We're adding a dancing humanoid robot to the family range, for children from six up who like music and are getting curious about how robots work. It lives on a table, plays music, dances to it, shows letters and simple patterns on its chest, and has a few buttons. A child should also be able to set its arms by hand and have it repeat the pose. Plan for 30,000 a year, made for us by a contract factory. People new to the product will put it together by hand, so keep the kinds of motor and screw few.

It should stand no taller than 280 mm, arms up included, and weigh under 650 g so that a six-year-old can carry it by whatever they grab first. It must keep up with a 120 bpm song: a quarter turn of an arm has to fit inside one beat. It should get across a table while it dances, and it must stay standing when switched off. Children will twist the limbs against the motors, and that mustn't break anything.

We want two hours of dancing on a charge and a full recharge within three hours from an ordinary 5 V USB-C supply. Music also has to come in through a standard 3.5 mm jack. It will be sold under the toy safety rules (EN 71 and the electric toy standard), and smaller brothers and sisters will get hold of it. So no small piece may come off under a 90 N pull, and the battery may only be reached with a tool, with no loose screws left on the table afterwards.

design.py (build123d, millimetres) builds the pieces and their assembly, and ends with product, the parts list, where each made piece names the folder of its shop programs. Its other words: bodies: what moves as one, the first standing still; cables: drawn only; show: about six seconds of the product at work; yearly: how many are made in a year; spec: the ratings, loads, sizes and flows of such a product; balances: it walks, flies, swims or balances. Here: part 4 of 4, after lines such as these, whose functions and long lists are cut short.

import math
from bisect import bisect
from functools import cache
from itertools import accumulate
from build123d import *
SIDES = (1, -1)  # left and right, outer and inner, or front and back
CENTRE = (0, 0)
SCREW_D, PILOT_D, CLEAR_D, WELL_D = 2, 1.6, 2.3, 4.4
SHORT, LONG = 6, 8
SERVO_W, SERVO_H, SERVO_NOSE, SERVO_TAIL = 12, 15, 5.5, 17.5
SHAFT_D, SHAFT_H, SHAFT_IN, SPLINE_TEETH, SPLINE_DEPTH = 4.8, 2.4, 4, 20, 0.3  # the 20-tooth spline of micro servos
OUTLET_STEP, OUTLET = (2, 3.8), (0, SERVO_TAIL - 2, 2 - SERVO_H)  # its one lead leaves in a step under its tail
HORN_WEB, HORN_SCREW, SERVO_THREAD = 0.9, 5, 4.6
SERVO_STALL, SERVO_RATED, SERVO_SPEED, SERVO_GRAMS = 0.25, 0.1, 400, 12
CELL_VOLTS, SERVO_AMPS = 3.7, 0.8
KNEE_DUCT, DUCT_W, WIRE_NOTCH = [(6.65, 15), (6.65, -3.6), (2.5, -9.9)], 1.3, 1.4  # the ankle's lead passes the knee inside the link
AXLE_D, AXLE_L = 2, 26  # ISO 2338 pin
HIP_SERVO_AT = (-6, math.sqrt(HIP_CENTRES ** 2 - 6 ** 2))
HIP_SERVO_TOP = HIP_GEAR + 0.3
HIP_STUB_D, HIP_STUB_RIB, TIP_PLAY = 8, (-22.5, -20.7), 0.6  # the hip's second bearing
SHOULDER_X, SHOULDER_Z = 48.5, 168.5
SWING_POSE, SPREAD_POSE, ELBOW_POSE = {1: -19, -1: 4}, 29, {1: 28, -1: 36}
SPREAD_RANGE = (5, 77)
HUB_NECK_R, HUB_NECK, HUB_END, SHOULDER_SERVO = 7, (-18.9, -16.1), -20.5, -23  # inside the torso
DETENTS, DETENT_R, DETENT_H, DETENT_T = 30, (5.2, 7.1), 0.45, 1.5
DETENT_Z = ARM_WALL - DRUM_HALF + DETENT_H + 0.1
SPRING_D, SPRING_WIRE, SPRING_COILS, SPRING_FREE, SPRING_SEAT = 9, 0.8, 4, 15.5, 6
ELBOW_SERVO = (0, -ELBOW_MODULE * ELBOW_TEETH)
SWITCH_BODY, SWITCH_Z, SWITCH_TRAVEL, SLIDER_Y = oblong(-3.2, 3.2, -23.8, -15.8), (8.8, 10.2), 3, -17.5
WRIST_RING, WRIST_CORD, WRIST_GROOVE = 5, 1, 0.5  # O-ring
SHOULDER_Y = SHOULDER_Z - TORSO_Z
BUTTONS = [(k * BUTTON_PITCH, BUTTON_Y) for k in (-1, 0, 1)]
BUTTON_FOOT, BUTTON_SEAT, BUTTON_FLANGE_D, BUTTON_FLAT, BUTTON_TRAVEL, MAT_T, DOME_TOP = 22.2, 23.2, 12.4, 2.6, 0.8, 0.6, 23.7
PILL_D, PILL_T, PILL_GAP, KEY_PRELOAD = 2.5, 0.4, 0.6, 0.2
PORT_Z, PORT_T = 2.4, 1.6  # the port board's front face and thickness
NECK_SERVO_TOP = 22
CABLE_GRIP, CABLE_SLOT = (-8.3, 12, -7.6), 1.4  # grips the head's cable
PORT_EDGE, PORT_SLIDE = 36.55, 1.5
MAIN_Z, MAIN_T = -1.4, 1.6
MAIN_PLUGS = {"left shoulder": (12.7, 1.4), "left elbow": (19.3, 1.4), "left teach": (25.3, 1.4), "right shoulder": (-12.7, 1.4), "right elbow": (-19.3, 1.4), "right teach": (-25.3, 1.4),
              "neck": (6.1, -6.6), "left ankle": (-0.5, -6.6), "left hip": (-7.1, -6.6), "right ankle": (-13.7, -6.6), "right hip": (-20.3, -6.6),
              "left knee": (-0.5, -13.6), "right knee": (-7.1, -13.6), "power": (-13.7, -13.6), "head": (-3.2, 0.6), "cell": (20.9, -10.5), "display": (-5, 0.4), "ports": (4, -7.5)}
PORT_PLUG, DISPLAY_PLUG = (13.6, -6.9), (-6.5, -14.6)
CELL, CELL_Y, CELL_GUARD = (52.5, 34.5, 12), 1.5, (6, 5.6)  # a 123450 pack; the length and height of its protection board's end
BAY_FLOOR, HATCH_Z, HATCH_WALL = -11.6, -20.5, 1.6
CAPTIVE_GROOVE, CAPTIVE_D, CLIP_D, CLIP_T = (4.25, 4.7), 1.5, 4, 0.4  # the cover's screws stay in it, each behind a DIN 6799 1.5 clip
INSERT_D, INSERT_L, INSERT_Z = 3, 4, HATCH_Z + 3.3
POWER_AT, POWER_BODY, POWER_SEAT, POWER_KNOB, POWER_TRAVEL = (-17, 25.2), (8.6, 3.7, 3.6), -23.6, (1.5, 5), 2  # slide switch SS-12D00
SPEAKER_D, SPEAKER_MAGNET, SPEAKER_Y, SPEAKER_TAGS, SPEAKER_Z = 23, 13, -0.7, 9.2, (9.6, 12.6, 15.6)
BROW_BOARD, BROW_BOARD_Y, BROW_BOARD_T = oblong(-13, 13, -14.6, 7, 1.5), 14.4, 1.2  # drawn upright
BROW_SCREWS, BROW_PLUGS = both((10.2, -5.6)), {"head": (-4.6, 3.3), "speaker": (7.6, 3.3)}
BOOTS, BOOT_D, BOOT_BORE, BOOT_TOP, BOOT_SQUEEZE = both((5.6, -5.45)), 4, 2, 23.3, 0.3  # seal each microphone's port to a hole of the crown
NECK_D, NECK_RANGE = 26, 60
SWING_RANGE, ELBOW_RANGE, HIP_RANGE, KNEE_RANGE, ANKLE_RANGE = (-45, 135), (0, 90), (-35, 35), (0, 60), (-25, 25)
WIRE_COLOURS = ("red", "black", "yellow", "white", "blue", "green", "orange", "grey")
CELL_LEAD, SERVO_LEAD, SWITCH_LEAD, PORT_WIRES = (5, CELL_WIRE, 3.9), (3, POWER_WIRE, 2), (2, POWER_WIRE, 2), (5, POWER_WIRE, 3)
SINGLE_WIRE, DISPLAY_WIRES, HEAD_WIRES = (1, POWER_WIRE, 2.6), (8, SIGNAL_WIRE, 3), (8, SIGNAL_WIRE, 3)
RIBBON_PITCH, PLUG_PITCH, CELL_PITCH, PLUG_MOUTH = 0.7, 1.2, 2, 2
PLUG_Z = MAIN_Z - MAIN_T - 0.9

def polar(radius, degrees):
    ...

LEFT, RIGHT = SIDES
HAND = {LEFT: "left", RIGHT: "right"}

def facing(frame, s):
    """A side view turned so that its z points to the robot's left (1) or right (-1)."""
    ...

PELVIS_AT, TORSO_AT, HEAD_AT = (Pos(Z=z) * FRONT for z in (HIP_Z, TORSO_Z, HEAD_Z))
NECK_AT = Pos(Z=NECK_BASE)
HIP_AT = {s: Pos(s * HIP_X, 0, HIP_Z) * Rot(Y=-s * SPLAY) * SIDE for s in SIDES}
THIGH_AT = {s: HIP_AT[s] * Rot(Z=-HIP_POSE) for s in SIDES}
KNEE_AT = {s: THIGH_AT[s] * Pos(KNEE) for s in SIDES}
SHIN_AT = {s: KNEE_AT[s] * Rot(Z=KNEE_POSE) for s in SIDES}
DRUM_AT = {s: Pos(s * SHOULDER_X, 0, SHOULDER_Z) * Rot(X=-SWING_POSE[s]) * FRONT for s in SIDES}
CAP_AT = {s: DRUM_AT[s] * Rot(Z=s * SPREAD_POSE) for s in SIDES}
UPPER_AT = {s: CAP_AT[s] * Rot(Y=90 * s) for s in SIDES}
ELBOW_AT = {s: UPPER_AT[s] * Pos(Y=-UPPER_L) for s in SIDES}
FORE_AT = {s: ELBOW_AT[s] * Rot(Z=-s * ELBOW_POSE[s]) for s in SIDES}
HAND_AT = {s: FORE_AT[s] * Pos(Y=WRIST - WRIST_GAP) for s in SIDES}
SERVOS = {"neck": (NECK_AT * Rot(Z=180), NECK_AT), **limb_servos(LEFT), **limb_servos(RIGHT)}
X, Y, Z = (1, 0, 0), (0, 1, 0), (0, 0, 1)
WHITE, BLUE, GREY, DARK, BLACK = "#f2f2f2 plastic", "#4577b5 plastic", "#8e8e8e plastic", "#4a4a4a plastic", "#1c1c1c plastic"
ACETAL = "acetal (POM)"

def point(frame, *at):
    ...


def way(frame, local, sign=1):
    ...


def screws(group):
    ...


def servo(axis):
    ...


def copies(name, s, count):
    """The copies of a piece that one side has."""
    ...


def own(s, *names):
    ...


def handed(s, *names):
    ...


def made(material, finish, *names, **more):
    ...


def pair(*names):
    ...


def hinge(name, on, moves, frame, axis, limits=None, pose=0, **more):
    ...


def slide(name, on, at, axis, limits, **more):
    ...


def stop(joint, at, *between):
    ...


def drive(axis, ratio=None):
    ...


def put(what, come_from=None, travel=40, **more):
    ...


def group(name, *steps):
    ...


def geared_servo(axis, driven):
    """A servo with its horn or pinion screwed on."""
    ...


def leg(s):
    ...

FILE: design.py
def arm(s):
    side = HAND[s]
    shoulder, spread, detent, elbow, wrist, teach = (f"{side} {name}" for name in ("shoulder", "spread", "detent", "elbow", "wrist", "teach slider"))
    drum, upper, forearm, hand, pinion_body = (f"{side} {name}" for name in ("drum", "upper arm", "forearm", "hand", "elbow pinion"))
    drum_front, drum_back, palm = handed(s, "Drum front", "Drum back", "Palm")
    tube, disc, spring, cap_front, cap_back = own(s, "Shoulder horn", "Detent disc", "Detent spring", "Shoulder cap front", "Shoulder cap back")
    collar, link, wheel, outer, inner, switch, slider = own(s, "Elbow collar", "Elbow link", "Elbow pinion", "Forearm outer", "Forearm inner", "Teach switch", "Teach slider")
    sleeve, ring, washer, back, fist = own(s, "Cuff", "Wrist ring", "Wrist washer", "Hand back", "Fingers")
    halves, covers = copies("Upper arm half", s, 2), copies("Elbow cover", s, 2)
    out, inward, down, ahead, behind = way(FORE_AT[s], Z), way(FORE_AT[s], Z, -1), way(FORE_AT[s], Y, -1), way(DRUM_AT[s], Z), way(DRUM_AT[s], Z, -1)
    return {
        "bodies": {drum: [drum_front, drum_back, tube, servo(shoulder)[1], *screws(shoulder), *screws(drum)],
                   upper: [cap_front, cap_back, spring, *halves, collar, link, *screws(f"{side} caps")], detent: [disc],
                   forearm: [outer, inner, *covers, switch, sleeve, ring, washer, servo(elbow)[0], *screws(forearm), *screws(wrist)],
                   pinion_body: [wheel, servo(elbow)[1], *screws(elbow)], teach: [slider], hand: [back, palm, fist, *screws(f"{side} palm")]},
        # The elbow covers are small parts: they are solvent-welded for good
        "joins": [[*halves, "glue"], [covers[0], outer, "glue"], [covers[1], inner, "glue"], [switch, outer, "glue"], [sleeve, outer, "snap"], [sleeve, inner, "snap"], [fist, back, "glue"]],
        "joints": [hinge(shoulder, "torso", drum, DRUM_AT[s], [-1, 0, 0], SWING_RANGE, SWING_POSE[s]),
                   hinge(spread, drum, upper, DRUM_AT[s], way(DRUM_AT[s], Z, s), SPREAD_RANGE, SPREAD_POSE, holds_by=[disc, drum_back]),
                   slide(detent, upper, point(CAP_AT[s], 0, 0, DETENT_Z), ahead, [0, 1]),
                   hinge(elbow, upper, forearm, ELBOW_AT[s], way(ELBOW_AT[s], Z, -s), ELBOW_RANGE, ELBOW_POSE[s]),
                   hinge(pinion_body, forearm, pinion_body, SERVOS[elbow][1], way(ELBOW_AT[s], Z, -s)),
                   slide(teach, forearm, point(FORE_AT[s], 0, SLIDER_Y, SWITCH_Z[1]), down, [0, SWITCH_TRAVEL], holds_by=[slider, switch]),
                   hinge(wrist, forearm, hand, HAND_AT[s], down, holds_by=[ring, back])],
        # The back cap's lug meets the back of the drum at the same angles
        "stops": [*(stop(shoulder, a - SWING_POSE[s], drum_back, shell) for a, shell in zip(SWING_RANGE, ("Torso back-1", "Torso front-1"))),
                  *(stop(spread, a - SPREAD_POSE, cap_front, drum_front) for a in SPREAD_RANGE), *(stop(teach, a, slider, switch) for a in (0, SWITCH_TRAVEL))],
        "couples": [{"follows": pinion_body, "drive": elbow, "ratio": 1, "between": [wheel, link], "planet": True}],
        "followers": [{"joint": detent, "between": [disc, drum_back], "toward": -1}],
        "springs": [{"copy": spring, "from": [detent, point(CAP_AT[s], 0, 0, DETENT_Z + DETENT_T)], "to": [upper, point(CAP_AT[s], 0, 0, SPRING_SEAT)]}],
        "drives": [drive(shoulder), drive(elbow, 1)],
        "tools": [{"on": fist, "at": point(HAND_AT[s], 0, -18, 0), "payload_kg": 0}],  # the fingers are fixed and carry nothing
        "order": [
            geared_servo(shoulder, tube), geared_servo(elbow, wheel),
            group(drum, put(drum_back), put(f"@{shoulder} servo", ahead, 25), put(disc, ahead, 20), put(drum_front, ahead, 20), put(screws(drum), behind, 20)),
            group(hand, put(sleeve), put(ring, down, 10), put(back, down, 10), put(washer, down, 20), put(screws(wrist), down, 25), put(palm, inward, 20),
                  put(screws(f"{side} palm"), inward, 20), put(fist, down, 20)),
            group(f"{side} arm", put(outer), put([switch, slider], inward, 20), put(f"@{elbow} servo", inward, 25), put(link, inward, 25), put(inner, inward, 20), put(screws(forearm), inward, 20),
                  put(covers[0], out, 10), put(covers[1], inward, 10), put(f"@{hand}", down, 20), put(collar, way(ELBOW_AT[s], Y), 25), put(halves[0], out, 20), put(f"@{drum}", way(ELBOW_AT[s], Y), 30),
                  put(halves[1], path=[way(FORE_AT[s], Z, -12.5), [0, 0, -60]]), put(cap_back, behind, 15), put(spring, ahead, 30), put(cap_front, ahead, 30),
                  put(screws(f"{side} caps"), behind, 20))]}


def trunk():
    ahead, below = (0, -1, 0), (0, 0, -1)
    keys = {f"button {k + 1}": f"Button-{k + 1}" for k in range(len(BUTTONS))}
    lenses = [f"{tint} lens-{k}" for tint in ("Green", "Smoked") for k in (1, 2)]
    ears, sockets = {s: own(s, "Ear centre", "Ear ring") for s in SIDES}, ["USB socket-1", "Audio jack-1"]
    pills, power = [f"Key pill-{k + 1}" for k in range(len(BUTTONS))], ["Power switch-1", "Power slider-1"]
    boots, clips, inserts = ([f"{name}-{k}" for k in (1, 2)] for name in ("Microphone boot", "Cover clip", "Cover insert"))
    return {
        "bodies": {"head": ["Neck post-1", servo("neck")[1], "Head front-1", "Head back-1", "Brow panel-1", "Brow board-1", *lenses, *ears[LEFT], *ears[RIGHT], "Speaker-1", "Speaker gasket-1",
                            "Speaker clamp-1", *boots, *screws("neck"), *screws("speaker"), *screws("brow board"), *screws("head")],
                   "power slider": power[1:], **{body: [key] for body, key in keys.items()}},
        "joins": [*([piece, "Brow panel-1", "glue"] for piece in lenses), *([*ears[s], "glue"] for s in SIDES), ["Cell pad-1", "Battery cover-1", "glue"],
                  *([pill, "Key mat-1", "overmould"] for pill in pills), *([boot, "Brow panel-1", "press"] for boot in boots), *([insert, "Torso back-1", "press"] for insert in inserts),
                  [power[0], "Torso back-1", "glue"], ["Speaker gasket-1", "Head front-1", "glue"], *([piece, "Port board-1", "solder"] for piece in sockets)],
        "joints": [hinge("neck", "torso", "head", NECK_AT, list(Z), (-NECK_RANGE, NECK_RANGE)),
                   slide("power slider", "torso", point(TORSO_AT, *POWER_AT, POWER_SEAT), list(X), [0, POWER_TRAVEL], holds_by=power[::-1]),
                   *(slide(body, "torso", point(TORSO_AT, *p, BUTTON_SEAT), list(Y), [0, BUTTON_TRAVEL]) for body, p in zip(keys, BUTTONS))],
        "stops": [*(stop(body, 0, key, "Torso front-1") for body, key in keys.items()), *(stop("neck", s * NECK_RANGE, "Neck post-1", "Collar-1") for s in SIDES),
                  *(stop("power slider", a, *power[::-1]) for a in (0, POWER_TRAVEL))],
        "bends": [["Key mat-1", key] for key in keys.values()],
        "drives": [drive("neck")],
        "order": [
            group("legs", put("Pelvis back-1"), *(put(f"@{side} leg", ahead, 80) for side in HAND.values()), put("Pelvis front-1", ahead), put(screws("pelvis"), Y), put("Waist band-1", Z, 20)),
            group("brow", put("Brow panel-1"), put(lenses, path=[[0, 6.5, 0], [0, 0, -15]]), put(boots, below, 15), put("Brow board-1", below, 15), put(screws("brow board"), below, 15)),
            group("face", put("Head front-1"), put("@brow", Y, 60), *(put(piece, path=[[0, 19, 0], [0, 0, -4], [0, 30, 0]]) for piece in ("Speaker gasket-1", "Speaker-1")), put("Speaker clamp-1", Y, 50), put(screws("speaker"), Y, 50)),
            *(group(f"{HAND[s]} ear", put(ears[s][0]), put(ears[s][1], (s, 0, 0), 10)) for s in SIDES),
            group("ports", put("Port board-1"), put(sockets, ahead, 10)),
            group("keys", put("Key mat-1"), put(pills, Y, 10)),
            group("neck", put("Collar-1"), put("Neck post-1", Z, 25), put(servo("neck"), below, 15), put(screws("neck"), Z, 30)),
            group("back", put("Torso back-1"), put(inserts, Y, 15), put(power, ahead, 30)),
            group("cover", put("Battery cover-1"), put("Cell pad-1", ahead, 15), put(screws("cover"), Y, 20), put(clips, (-1, 0, 0), 5)),
            put("Torso front-1"), put("Display window-1", Y), put("Diffuser-1", Y), put("Light baffle-1", Y), put(keys.values(), Y), put("@keys", Y), put("Display board-1", Y),
            put("Frame-1", Y, 50), put(screws("frame"), Y), put("@ports", path=[[-PORT_SLIDE, 0, 0], [0, 40, 0]]), put(screws("port board"), Y),
            put("Main board-1", Y), put(screws("main board"), Y), put("@neck", Y, 60),
            *(put(f"@{side} arm", Y, 90) for side in HAND.values()), put("@legs", Y, 90), put("@back", Y, 60), put(screws("torso"), Y),
            put("Cell-1", Y, 30), put("@cover", Y, 20),
            put("@face", ahead, 60), *(put(f"@{side} ear", Y, 50) for side in HAND.values()), put("Head back-1", Y), put(screws("head"), Y)]}


def route(body, frame, *corners, s=1, across=X, pitch=RIBBON_PITCH):
    """Corners of a lead in a body's frame, each with the step from one wire of a ribbon to the next."""
    step = ((frame * Pos(s * across[0], *across[1:])).position - frame.position) * pitch
    return [(body, (frame * Pos(s * x, y, z)).position, step) for x, y, z in corners]


def in_torso(*corners, **lie):
    return route("torso", TORSO_AT, *corners, **lie)


def wire(k, d, through):
    return {"d": d, "finish": f"{WIRE_COLOURS[k]} rubber", "through": [[body, *([round(v, 3) for v in vector] for vector in vectors)] for body, *vectors in through]}


def rounded(corners, bend):
    """The ends of the straights and arcs along corners (body, place), each with its direction."""
    ways = [(b - a).normalized() for (_, a), (_, b) in zip(corners, corners[1:])]
    arcs = [(body, at + heading * (sign * bend * math.tan(math.radians(before.get_angle(after)) / 2)), heading)
            for (body, at), before, after in zip(corners[1:], ways, ways[1:]) if before.get_angle(after) > 1 for sign, heading in ((-1, before), (1, after))]
    return [(*corners[0], ways[0]), *arcs, (*corners[-1], ways[-1])]


def ribbon(kind, *stretches):
    """Wires side by side."""
    (count, d, bend), corners = kind, [corner for stretch in stretches for corner in stretch]
    steps = list(accumulate((step for _, _, step in corners), lambda last, step: step * math.copysign(1, last.dot(step))))
    return [wire(k, d, rounded([(body, at + step * (k - (count - 1) / 2)) for (body, at, _), step in zip(corners, steps)], bend)) for k in range(count)]


def bundle(kind, *stretches):
    """Wires in a ring."""
    count, d, bend = kind
    middle, wires = rounded([(body, at) for stretch in stretches for body, at, _ in stretch], bend), []
    for k in range(count):
        aside, last, through = (Plane(CENTRE, z_dir=middle[0][2]).location * Pos(polar(count > 1 and d / 2 / math.sin(math.pi / count), 360 * k / count))).position, middle[0][2], []
        for body, at, heading in middle:
            if last.get_angle(heading) > 1:
                aside, last = aside.rotate(Axis(CENTRE, last.cross(heading)), last.get_angle(heading)), heading
            through.append((body, at + aside, heading))
        wires.append(wire(k, d, through))
    return wires


def from_plug(name, up, run):
    """Out of a plug on the back of the main board."""
    x, y = MAIN_PLUGS[name]
    return in_torso((x, y + up * PLUG_MOUTH, PLUG_Z), (x, y + up * (PLUG_MOUTH + run), PLUG_Z), pitch=PLUG_PITCH)


def into_servo(body, axis, across):
    """Every servo takes its lead at the same outlet."""
    x, y, z = OUTLET
    return route(body, SERVOS[axis][0], (x, y + SERVO_LEAD[2] + 0.3, z), OUTLET, across=across)


def leg_leads(s):
    """Knee and ankle are fed through the hollow hip shaft. The ankle's lead passes the knee in the link's duct, and has a loop of 7 to spare in the shin."""
    side, column, slant = HAND[s], s * 1.2, (1, 0.8, 0)
    hip, thigh, shin = facing(HIP_AT[s], s), facing(THIGH_AT[s], s), facing(SHIN_AT[s], s)
    (back, up), knee_x, half = HIP_SERVO_AT, MAIN_PLUGS[f"{side} knee"][0], 1.5 * RIBBON_PITCH
    tail, (top, bend, out) = back + SERVO_TAIL + DUCT_W / 2, KNEE_DUCT

    def over_board(axis, z):
        x, y = MAIN_PLUGS[f"{side} {axis}"]
        return from_plug(f"{side} {axis}", -1, 1.1) + in_torso((x, y - 6.2, -5.5), (column, -17.4, z), across=slant if x < -3 else X)

    def through_hip(z, x):
        return (in_torso((column, -23, z)) + route("torso", PELVIS_AT, (1.2, 12, z), s=s) + route("torso", PELVIS_AT, (0.9, 4, -x), s=s, across=Z)
                + route("torso", hip, (x, 0, HIP_STUB_RIB[0] - 1.8), s=s))

    knee_turn = in_torso((knee_x, -18.4, PLUG_Z), (column, -19, -5.2), across=slant) if s == RIGHT else in_torso((knee_x, -17, PLUG_Z))
    return [
        ribbon(SERVO_LEAD, over_board("hip", -8.1), in_torso((column, -26.5, -8.1)), route("torso", hip, (tail, up, -19.6), (tail, up, HIP_SERVO_TOP - OUTLET[2]), s=s, across=Y),
               into_servo("torso", f"{side} hip", X)[1:]),
        ribbon(SERVO_LEAD, from_plug(f"{side} knee", -1, 1)[:1], knee_turn, through_hip(-5.2, -half), route(f"{side} thigh", thigh, (-half, 0, -2), (0, -8, -2), (0, -14, -5.5), s=s),
               into_servo(f"{side} thigh", f"{side} knee", X)[1:]),
        ribbon(SERVO_LEAD, over_board("ankle", -6.6), through_hip(-6.6, half), route(f"{side} thigh", thigh, (half, 0, 0), s=s),
               route(f"{side} thigh", THIGH_AT[s], (8.6, -9.6, 0), (8.6, -15, 0), across=Z),
               route(f"{side} thigh", KNEE_AT[s], (top[0], top[1] + 2, 0), (*bend, 0), (1.6 * out[0] - 0.6 * bend[0], 1.6 * out[1] - 0.6 * bend[1], 0), across=Z),
               route(f"{side} shin", shin, (-10.5, -16.4, -1), (-10.5, -21.2, -2.5), (0, -21.2, -5.5), s=s, across=Z), into_servo(f"{side} shin", f"{side} ankle", Z)[1:])]


def arm_leads(s):
    """The leads of the elbow and of the teach switch slide freely in the hollow hub. The swing takes 5 of them from a loop behind the shoulder servo, which has 25 to give;
    the spread takes 2 from a wave in the drum, and at the elbow they lie round the link's hub like a clock spring."""
    side, fore = HAND[s], FORE_AT[s]
    upper, forearm, gap, (x, y) = f"{side} upper arm", f"{side} forearm", SHOULDER_X + SHOULDER_SERVO + 1.2, MAIN_PLUGS[f"{side} shoulder"]
    together = [*in_torso((21, 13, -8.8), (21, 22, -8.8), (21, 25.4, -11), (21, 29.6, -11), (21, 29.6, -6.8), s=s), *in_torso((21, 13.6, -6.8), s=s, across=(1, 1, 0)),
                *in_torso((gap, 13.6, -6.8), s=s, across=Y), *in_torso((gap, 13.6, 0), s=s, across=(0, 1, -1)), *in_torso((gap, SHOULDER_Y - 4.3, 0), s=s, across=(0, 0, -1)),
                *route(f"{side} drum", DRUM_AT[s], (-15, -4.6, 0), (-8.4, -4.7, 0), (-3.4, -8.3, 0), (0.6, -5.4, 0), (5, -5.6, 0), (8.6, -9.9, 0), s=s, across=(0, 0, -1)),
                *route(upper, UPPER_AT[s], (0, -18, 0), across=(s, 0, 0))]
    beside = lambda wires: [(body, at + step * wires, step) for body, at, step in together]

    def off_board(plug):
        return from_plug(f"{side} {plug}", 1, 1.9) + in_torso((MAIN_PLUGS[f"{side} {plug}"][0], 5.6, -8.8))

    def round_elbow(t, z):
        """Down the stem, round one side of the hub, and past the servo's nose."""
        first, last = 68, -48 - t * s * ELBOW_POSE[s]
        turns = [(*polar(5.4, first + (last - first) * k / 3), z + (-6.9 - z) * min(k / 2, 1)) for k in range(4)]
        return (route(upper, ELBOW_AT[s], (0.7, 9.5, z), *turns, s=t, across=Z)
                + route(forearm, fore, (3.9, -7.35, -6.8), (6.5, -9.95, -5.4), (6.45, -12.8, -3.9), (6.45, -17, -3.9), s=t, across=Z))

    return [
        ribbon(SERVO_LEAD, from_plug(f"{side} shoulder", -1, 2.1), in_torso((x, y - PLUG_MOUTH - 2.1, -8.1), (x, SHOULDER_Y - SERVO_TAIL - 0.3, -8.1)), into_servo("torso", f"{side} shoulder", Z)),
        ribbon(SERVO_LEAD, off_board("elbow"), beside(-1), round_elbow(1, -2), route(forearm, fore, (6.42, -24.6, -5.9), (6.42, -28, -7), (6.42, ELBOW_SERVO[1] - SERVO_TAIL - 0.3, -7), across=Z),
               into_servo(forearm, f"{side} elbow", Z)),
        ribbon(SWITCH_LEAD, off_board("teach"), beside(1.5), round_elbow(-1, 1.5), route(forearm, fore, (-6.8, -23, -1), across=(0, 1, 1)),
               route(forearm, fore, (-6.8, -23, 6.7), (0, -23, 6.7), (0, -23, SWITCH_Z[0]), across=Y))]


def trunk_leads():
    """The leads of the ports and of the display have loops of 35 to spare in front of the frame, so that they are plugged into the main board before it goes in."""
    (cell_x, cell_y), (neck_x, _), (power_x, power_y), (plug_x, plug_y) = (MAIN_PLUGS[name] for name in ("cell", "neck", "power", "head"))
    (head_x, _), (speaker_x, _), (display_x, display_y), (ports_x, ports_y) = *BROW_PLUGS.values(), MAIN_PLUGS["display"], MAIN_PLUGS["ports"]
    (grip_x, _, grip_z), board_top, duct = CABLE_GRIP, BROW_BOARD_Y + BROW_BOARD_T, NECK_SERVO_TOP - SERVO_H - 2.1
    return [
        ribbon(CELL_LEAD, in_torso((cell_x - 4, cell_y + 1, -4.2), (8.1, cell_y + 1, -4.2), across=Y, pitch=CELL_PITCH),
               in_torso((8.1, -5, -10.9), (24, -1, -10.9), (24, -1, BAY_FLOOR - CELL[2] + CELL_GUARD[1]), across=Y, pitch=CELL_PITCH)),
        ribbon(SERVO_LEAD, from_plug("neck", 1, 1.2), in_torso((neck_x, -0.4, -6.4), (0, duct, -7.4), (0, duct, SERVO_TAIL + 0.3), pitch=0.9), into_servo("torso", "neck", X)),
        ribbon(SWITCH_LEAD, from_plug("power", -1, 2.3), in_torso((power_x, power_y - 4.3, -8.7), (-15.6, -6, -8.9), (-15.6, POWER_AT[1], -8.9), (-15.6, POWER_AT[1], POWER_SEAT + POWER_BODY[2]))),
        bundle(PORT_WIRES, in_torso((ports_x - PLUG_MOUTH, ports_y, MAIN_Z + 1), (-14, ports_y, MAIN_Z + 1), (-14, ports_y, 14), (-1, ports_y, 14), (-1, PORT_PLUG[1], PORT_Z + 0.9),
                                    (PORT_PLUG[0] - PLUG_MOUTH, PORT_PLUG[1], PORT_Z + 0.9))),
        bundle(DISPLAY_WIRES, in_torso((display_x, display_y, MAIN_Z + 3.4), (display_x, display_y, 12), (15, display_y, 12), (15, -6, 16.2), (DISPLAY_PLUG[0], -6, 16.6),
                                       (DISPLAY_PLUG[0], -10.6, 18.1), (DISPLAY_PLUG[0], DISPLAY_PLUG[1] + 2.6, 18.1))),
        bundle(HEAD_WIRES, in_torso((plug_x, plug_y + 2.6, -4.5), (plug_x, 4.8, -4.5), (grip_x, 9.6, grip_z), (grip_x, 14.5, grip_z), (0, 19.5, grip_z), (0, 24, -7), (0, 28, -5.1), (0, 33, -5.1)),
               route("head", HEAD_AT, (0, -13, -4.5), (head_x, 4, -16), (head_x, board_top + 1.5, -12), (head_x, board_top + 1.5, -6))),
        *(bundle(SINGLE_WIRE, route("head", HEAD_AT, *((speaker_x + 0.6 * t, board_top + 0.9, z) for z in (-5.3, -11)), (4 + 3 * t, 7.4, -11), (4 * t, SPEAKER_TAGS, 3), (4 * t, SPEAKER_TAGS, SPEAKER_Z[1]))) for t in SIDES)]


def dance(seconds, neck=0, **pairs):
    return {"move": {"neck": neck, **{f"{HAND[s]} {joint}": angle for joint, angles in pairs.items() for s, angle in zip(SIDES, angles)}}, "seconds": seconds}


SECTIONS = [*(limb(s) for limb in (leg, arm) for s in SIDES), trunk()]
SERVO_NAME = "bus servo 23 x 12 x 15, 3.7 V 0.8 A, 0.25 N m, 320:1, with driver, slip clutch, potentiometer, 3-wire lead and plug"
SWITCH_NAME = "slide switch 8 x 6, 0.3 A, with 3 mm travel, lead and plug"
POWER_NAME = "slide switch SS-12D00, 0.5 A, with lead and plug"
M2 = {"male": False, "d": SCREW_D, "pitch": 0.4}

product = {
    "name": "Dancing humanoid toy robot",
    "yearly": 30000,
    "balances": True,
    "pieces": {
        **made("ABS", WHITE, "Torso front", "Torso back", "Battery cover", "Head front", "Head back", "Brow panel", "Ear centre", "Pelvis front", "Pelvis back", "Knee cover", "Ankle disc inner",
               "Ankle centre", "Upper arm half", "Forearm outer", "Forearm inner", "Elbow cover", "Cuff", "Hand back",
               *pair("Thigh outer", "Thigh inner", "Shin outer", "Shin inner", "Foot")),
        **made("ABS", BLUE, "Collar", "Waist band", "Ear ring", "Thigh pad", "Ankle ring", "Shoulder cap front", "Shoulder cap back"),
        **made("ABS", GREY, "Button", "Elbow collar", "Ankle disc outer", "Fingers", *pair("Sole", "Palm")),
        **made("ABS", BLACK, "Light baffle", "Speaker clamp"),
        **made("PC-ABS", GREY, "Knee link", *pair("Drum front", "Drum back")),
        **made("PC-ABS", DARK, "Frame", "Hip core"),
        **made("PC", BLACK, "Display window"),
        **made("PC", "#d8d8d8 plastic", "Diffuser"),
        **made("PC", "#6fdc4e plastic", "Green lens", folder="lens"),
        **made("PC", GREY, "Smoked lens", folder="lens"),
        **made(ACETAL, WHITE, "Neck post", "Hip shaft", "Horn", "Idler", "Roller", "Shoulder horn", "Detent disc"),
        **made("PA6-GF30", GREY, "Hip pinion", "Elbow pinion", "Elbow link"),
        **made("TPE", "dark grey rubber", "Tyre"),
        **made("silicone", "light grey rubber", "Key mat"),
        **made("foam", "black foam", "Cell pad", "Speaker gasket"),
        **made("steel DC01", "zinc steel", "Ankle fork"),
        **made("spring steel", "steel", "Detent spring"),
        **made("FR4", "green", "Display board", "Port board", "Main board", "Brow board"),
        "Servo": {"bought": SERVO_NAME, "material": "PA6", "finish": BLACK, "grams": SERVO_GRAMS - 1, "threads": [{**M2, "from": [0, 0, -SERVO_H], "to": [0, 0, SERVO_THREAD - SERVO_H]}]},
        "Servo output": {"bought": SERVO_NAME, "material": "brass", "finish": "brass", "grams": 1, "threads": [{**M2, "from": [0, 0, SHAFT_H], "to": [0, 0, SHAFT_H - SERVO_THREAD]}]},
        "Teach switch": {"bought": SWITCH_NAME, "material": "PA6", "finish": DARK, "grams": 0.2},
        "Teach slider": {"bought": SWITCH_NAME, "material": "PA6", "finish": GREY, "grams": 0.1},
        "Power switch": {"bought": POWER_NAME, "material": "steel", "finish": "steel", "grams": 0.4},
        "Power slider": {"bought": POWER_NAME, "material": "PA6", "finish": BLACK, "grams": 0.05},
        "Key pill": {"bought": f"conductive carbon pill {PILL_D} x {PILL_T}, under 100 ohm", "material": "silicone", "finish": "black rubber", "grams": 0.003},
        "Microphone boot": {"bought": f"silicone tube {BOOT_D} x {BOOT_BORE}, cut to 8", "material": "silicone", "finish": "black rubber", "grams": 0.09},
        "Cell": {"bought": "lithium-ion pouch battery 123450, 3.7 V 2500 mAh, 5 C type for 12 A, with protection board, thermistor, 20 AWG lead and plug", "material": "aluminium", "finish": "aluminium", "grams": 46},
        "Cover screw": {"bought": f"captive pan head screw M2x{LONG} with a groove for its clip", "material": "steel", "finish": "zinc steel", "grams": 0.25,
                        "threads": [{**M2, "male": True, "from": [0, 0, -CAPTIVE_GROOVE[1]], "to": [0, 0, -LONG]}]},
        "Cover clip": {"bought": f"DIN6799 {CAPTIVE_D}"},
        "Cover insert": {"bought": f"INSERT M2x{INSERT_L}"},
        "Speaker": {"bought": "loudspeaker 23 mm, 4 ohm 2 W, with lead and plug", "material": "steel", "finish": BLACK, "grams": 5},
        "USB socket": {"bought": "USB-C receptacle GCT USB4125, 6 pins, 5 V 3 A", "material": "stainless steel", "finish": "steel", "grams": 0.6},
        "Audio jack": {"bought": "3.5 mm stereo jack PJ-320D", "material": "PA6", "finish": BLACK, "grams": 0.5},
        "Servo screw": {"bought": f"ISO7045 M2x{HORN_SCREW} nylon patch"},
        "Short screw": {"bought": f"TAPPING 2x{SHORT}"},
        "Long screw": {"bought": f"TAPPING 2x{LONG}"},
        "Axle": {"bought": f"ISO2338 {AXLE_D}x{AXLE_L}"},
        "Wrist ring": {"bought": f"ORING {WRIST_RING}x{WRIST_CORD}"},
        "Wrist washer": {"bought": "ISO7089 M2.5"}},
    "bodies": {"torso": ["Torso front-1"], **{name: members for section in SECTIONS for name, members in section["bodies"].items()}},
    **{key: [entry for section in SECTIONS for entry in section.get(key, [])] for key in ("joins", "joints", "stops", "couples", "followers", "bends", "springs", "drives", "tools", "order")},
    # Rails. CELL: 3.7 V, 12 A, on J1 with two 20 AWG wires a pole and the thermistor. VBAT: behind a 12 A fuse. At the worst, eleven stalled servos (8.8 A), the head (0.7 A)
    # and the logic (0.8 A from a low cell) take 10.3 A, at which cell, lead and fuse (0.05 ohm) sag by 0.5 V; all servos at rated torque take 3.5 A, and dancing about 1 A.
    # VSERVO: VBAT through a MOSFET that starts softly, and is on only while the power switch (J2) and the controller both allow it. It feeds four limb rails, each through a
    # 2.5 A resettable fuse: three servos at the most, 2.4 A at stall. Each servo has its driver and potentiometer inside, and a plug of its own (J10 to J20) for rail, ground and bus.
    # VHEAD: switched, 0.75 A resettable, on J7 to the brow board (its own 3.3 V regulator, lamps, microphones, and the amplifier, whose J2 takes the speaker).
    # 3.3 V, 0.6 A: switched, 0.75 A resettable, from a regulator and a boost converter that holds it while the cell sags, for controller, motion sensor, and display and keys (J8). J3 and J4 take the teach switches.
    # USB-C gives 5 V to the charger on the port board, which feeds the cell 2 A through J9 and a 2.5 A resettable fuse, and holds the robot off while it is plugged in. Switched off, the cell feeds only its protection and the idle charger.
    "cables": [one for lead in (*trunk_leads(), *(lead for s in SIDES for lead in (*arm_leads(s), *leg_leads(s)))) for one in lead],
    "show": [{"light": True, "seconds": 0.3},
             dance(1.0, 35, shoulder=(110, -30), elbow=(45, -20), hip=(19, -18), knee=(0, -6), ankle=(-19, 12)),
             dance(0.7, 0, shoulder=(40, 20), elbow=(58, 50), hip=(18, 18), knee=(30, 30), ankle=(12, 12)),
             dance(1.0, -35, shoulder=(-15, 90), elbow=(-20, 45), hip=(-18, 19), knee=(-6, 0), ankle=(12, -19)),
             dance(1.0, 0, shoulder=(140, 117), elbow=(-25, -23), hip=(0, 0), knee=(0, 0), ankle=(0, 0)),
             dance(0.5, 25, elbow=(40, -23)), dance(0.5, -25, elbow=(-25, 42)),
             dance(1.0, 0, shoulder=(0, 0), elbow=(0, 0))],
    "spec": {"size": [None, None, 230], "grams": 590, "volts": CELL_VOLTS, "run_hours": 2},
}
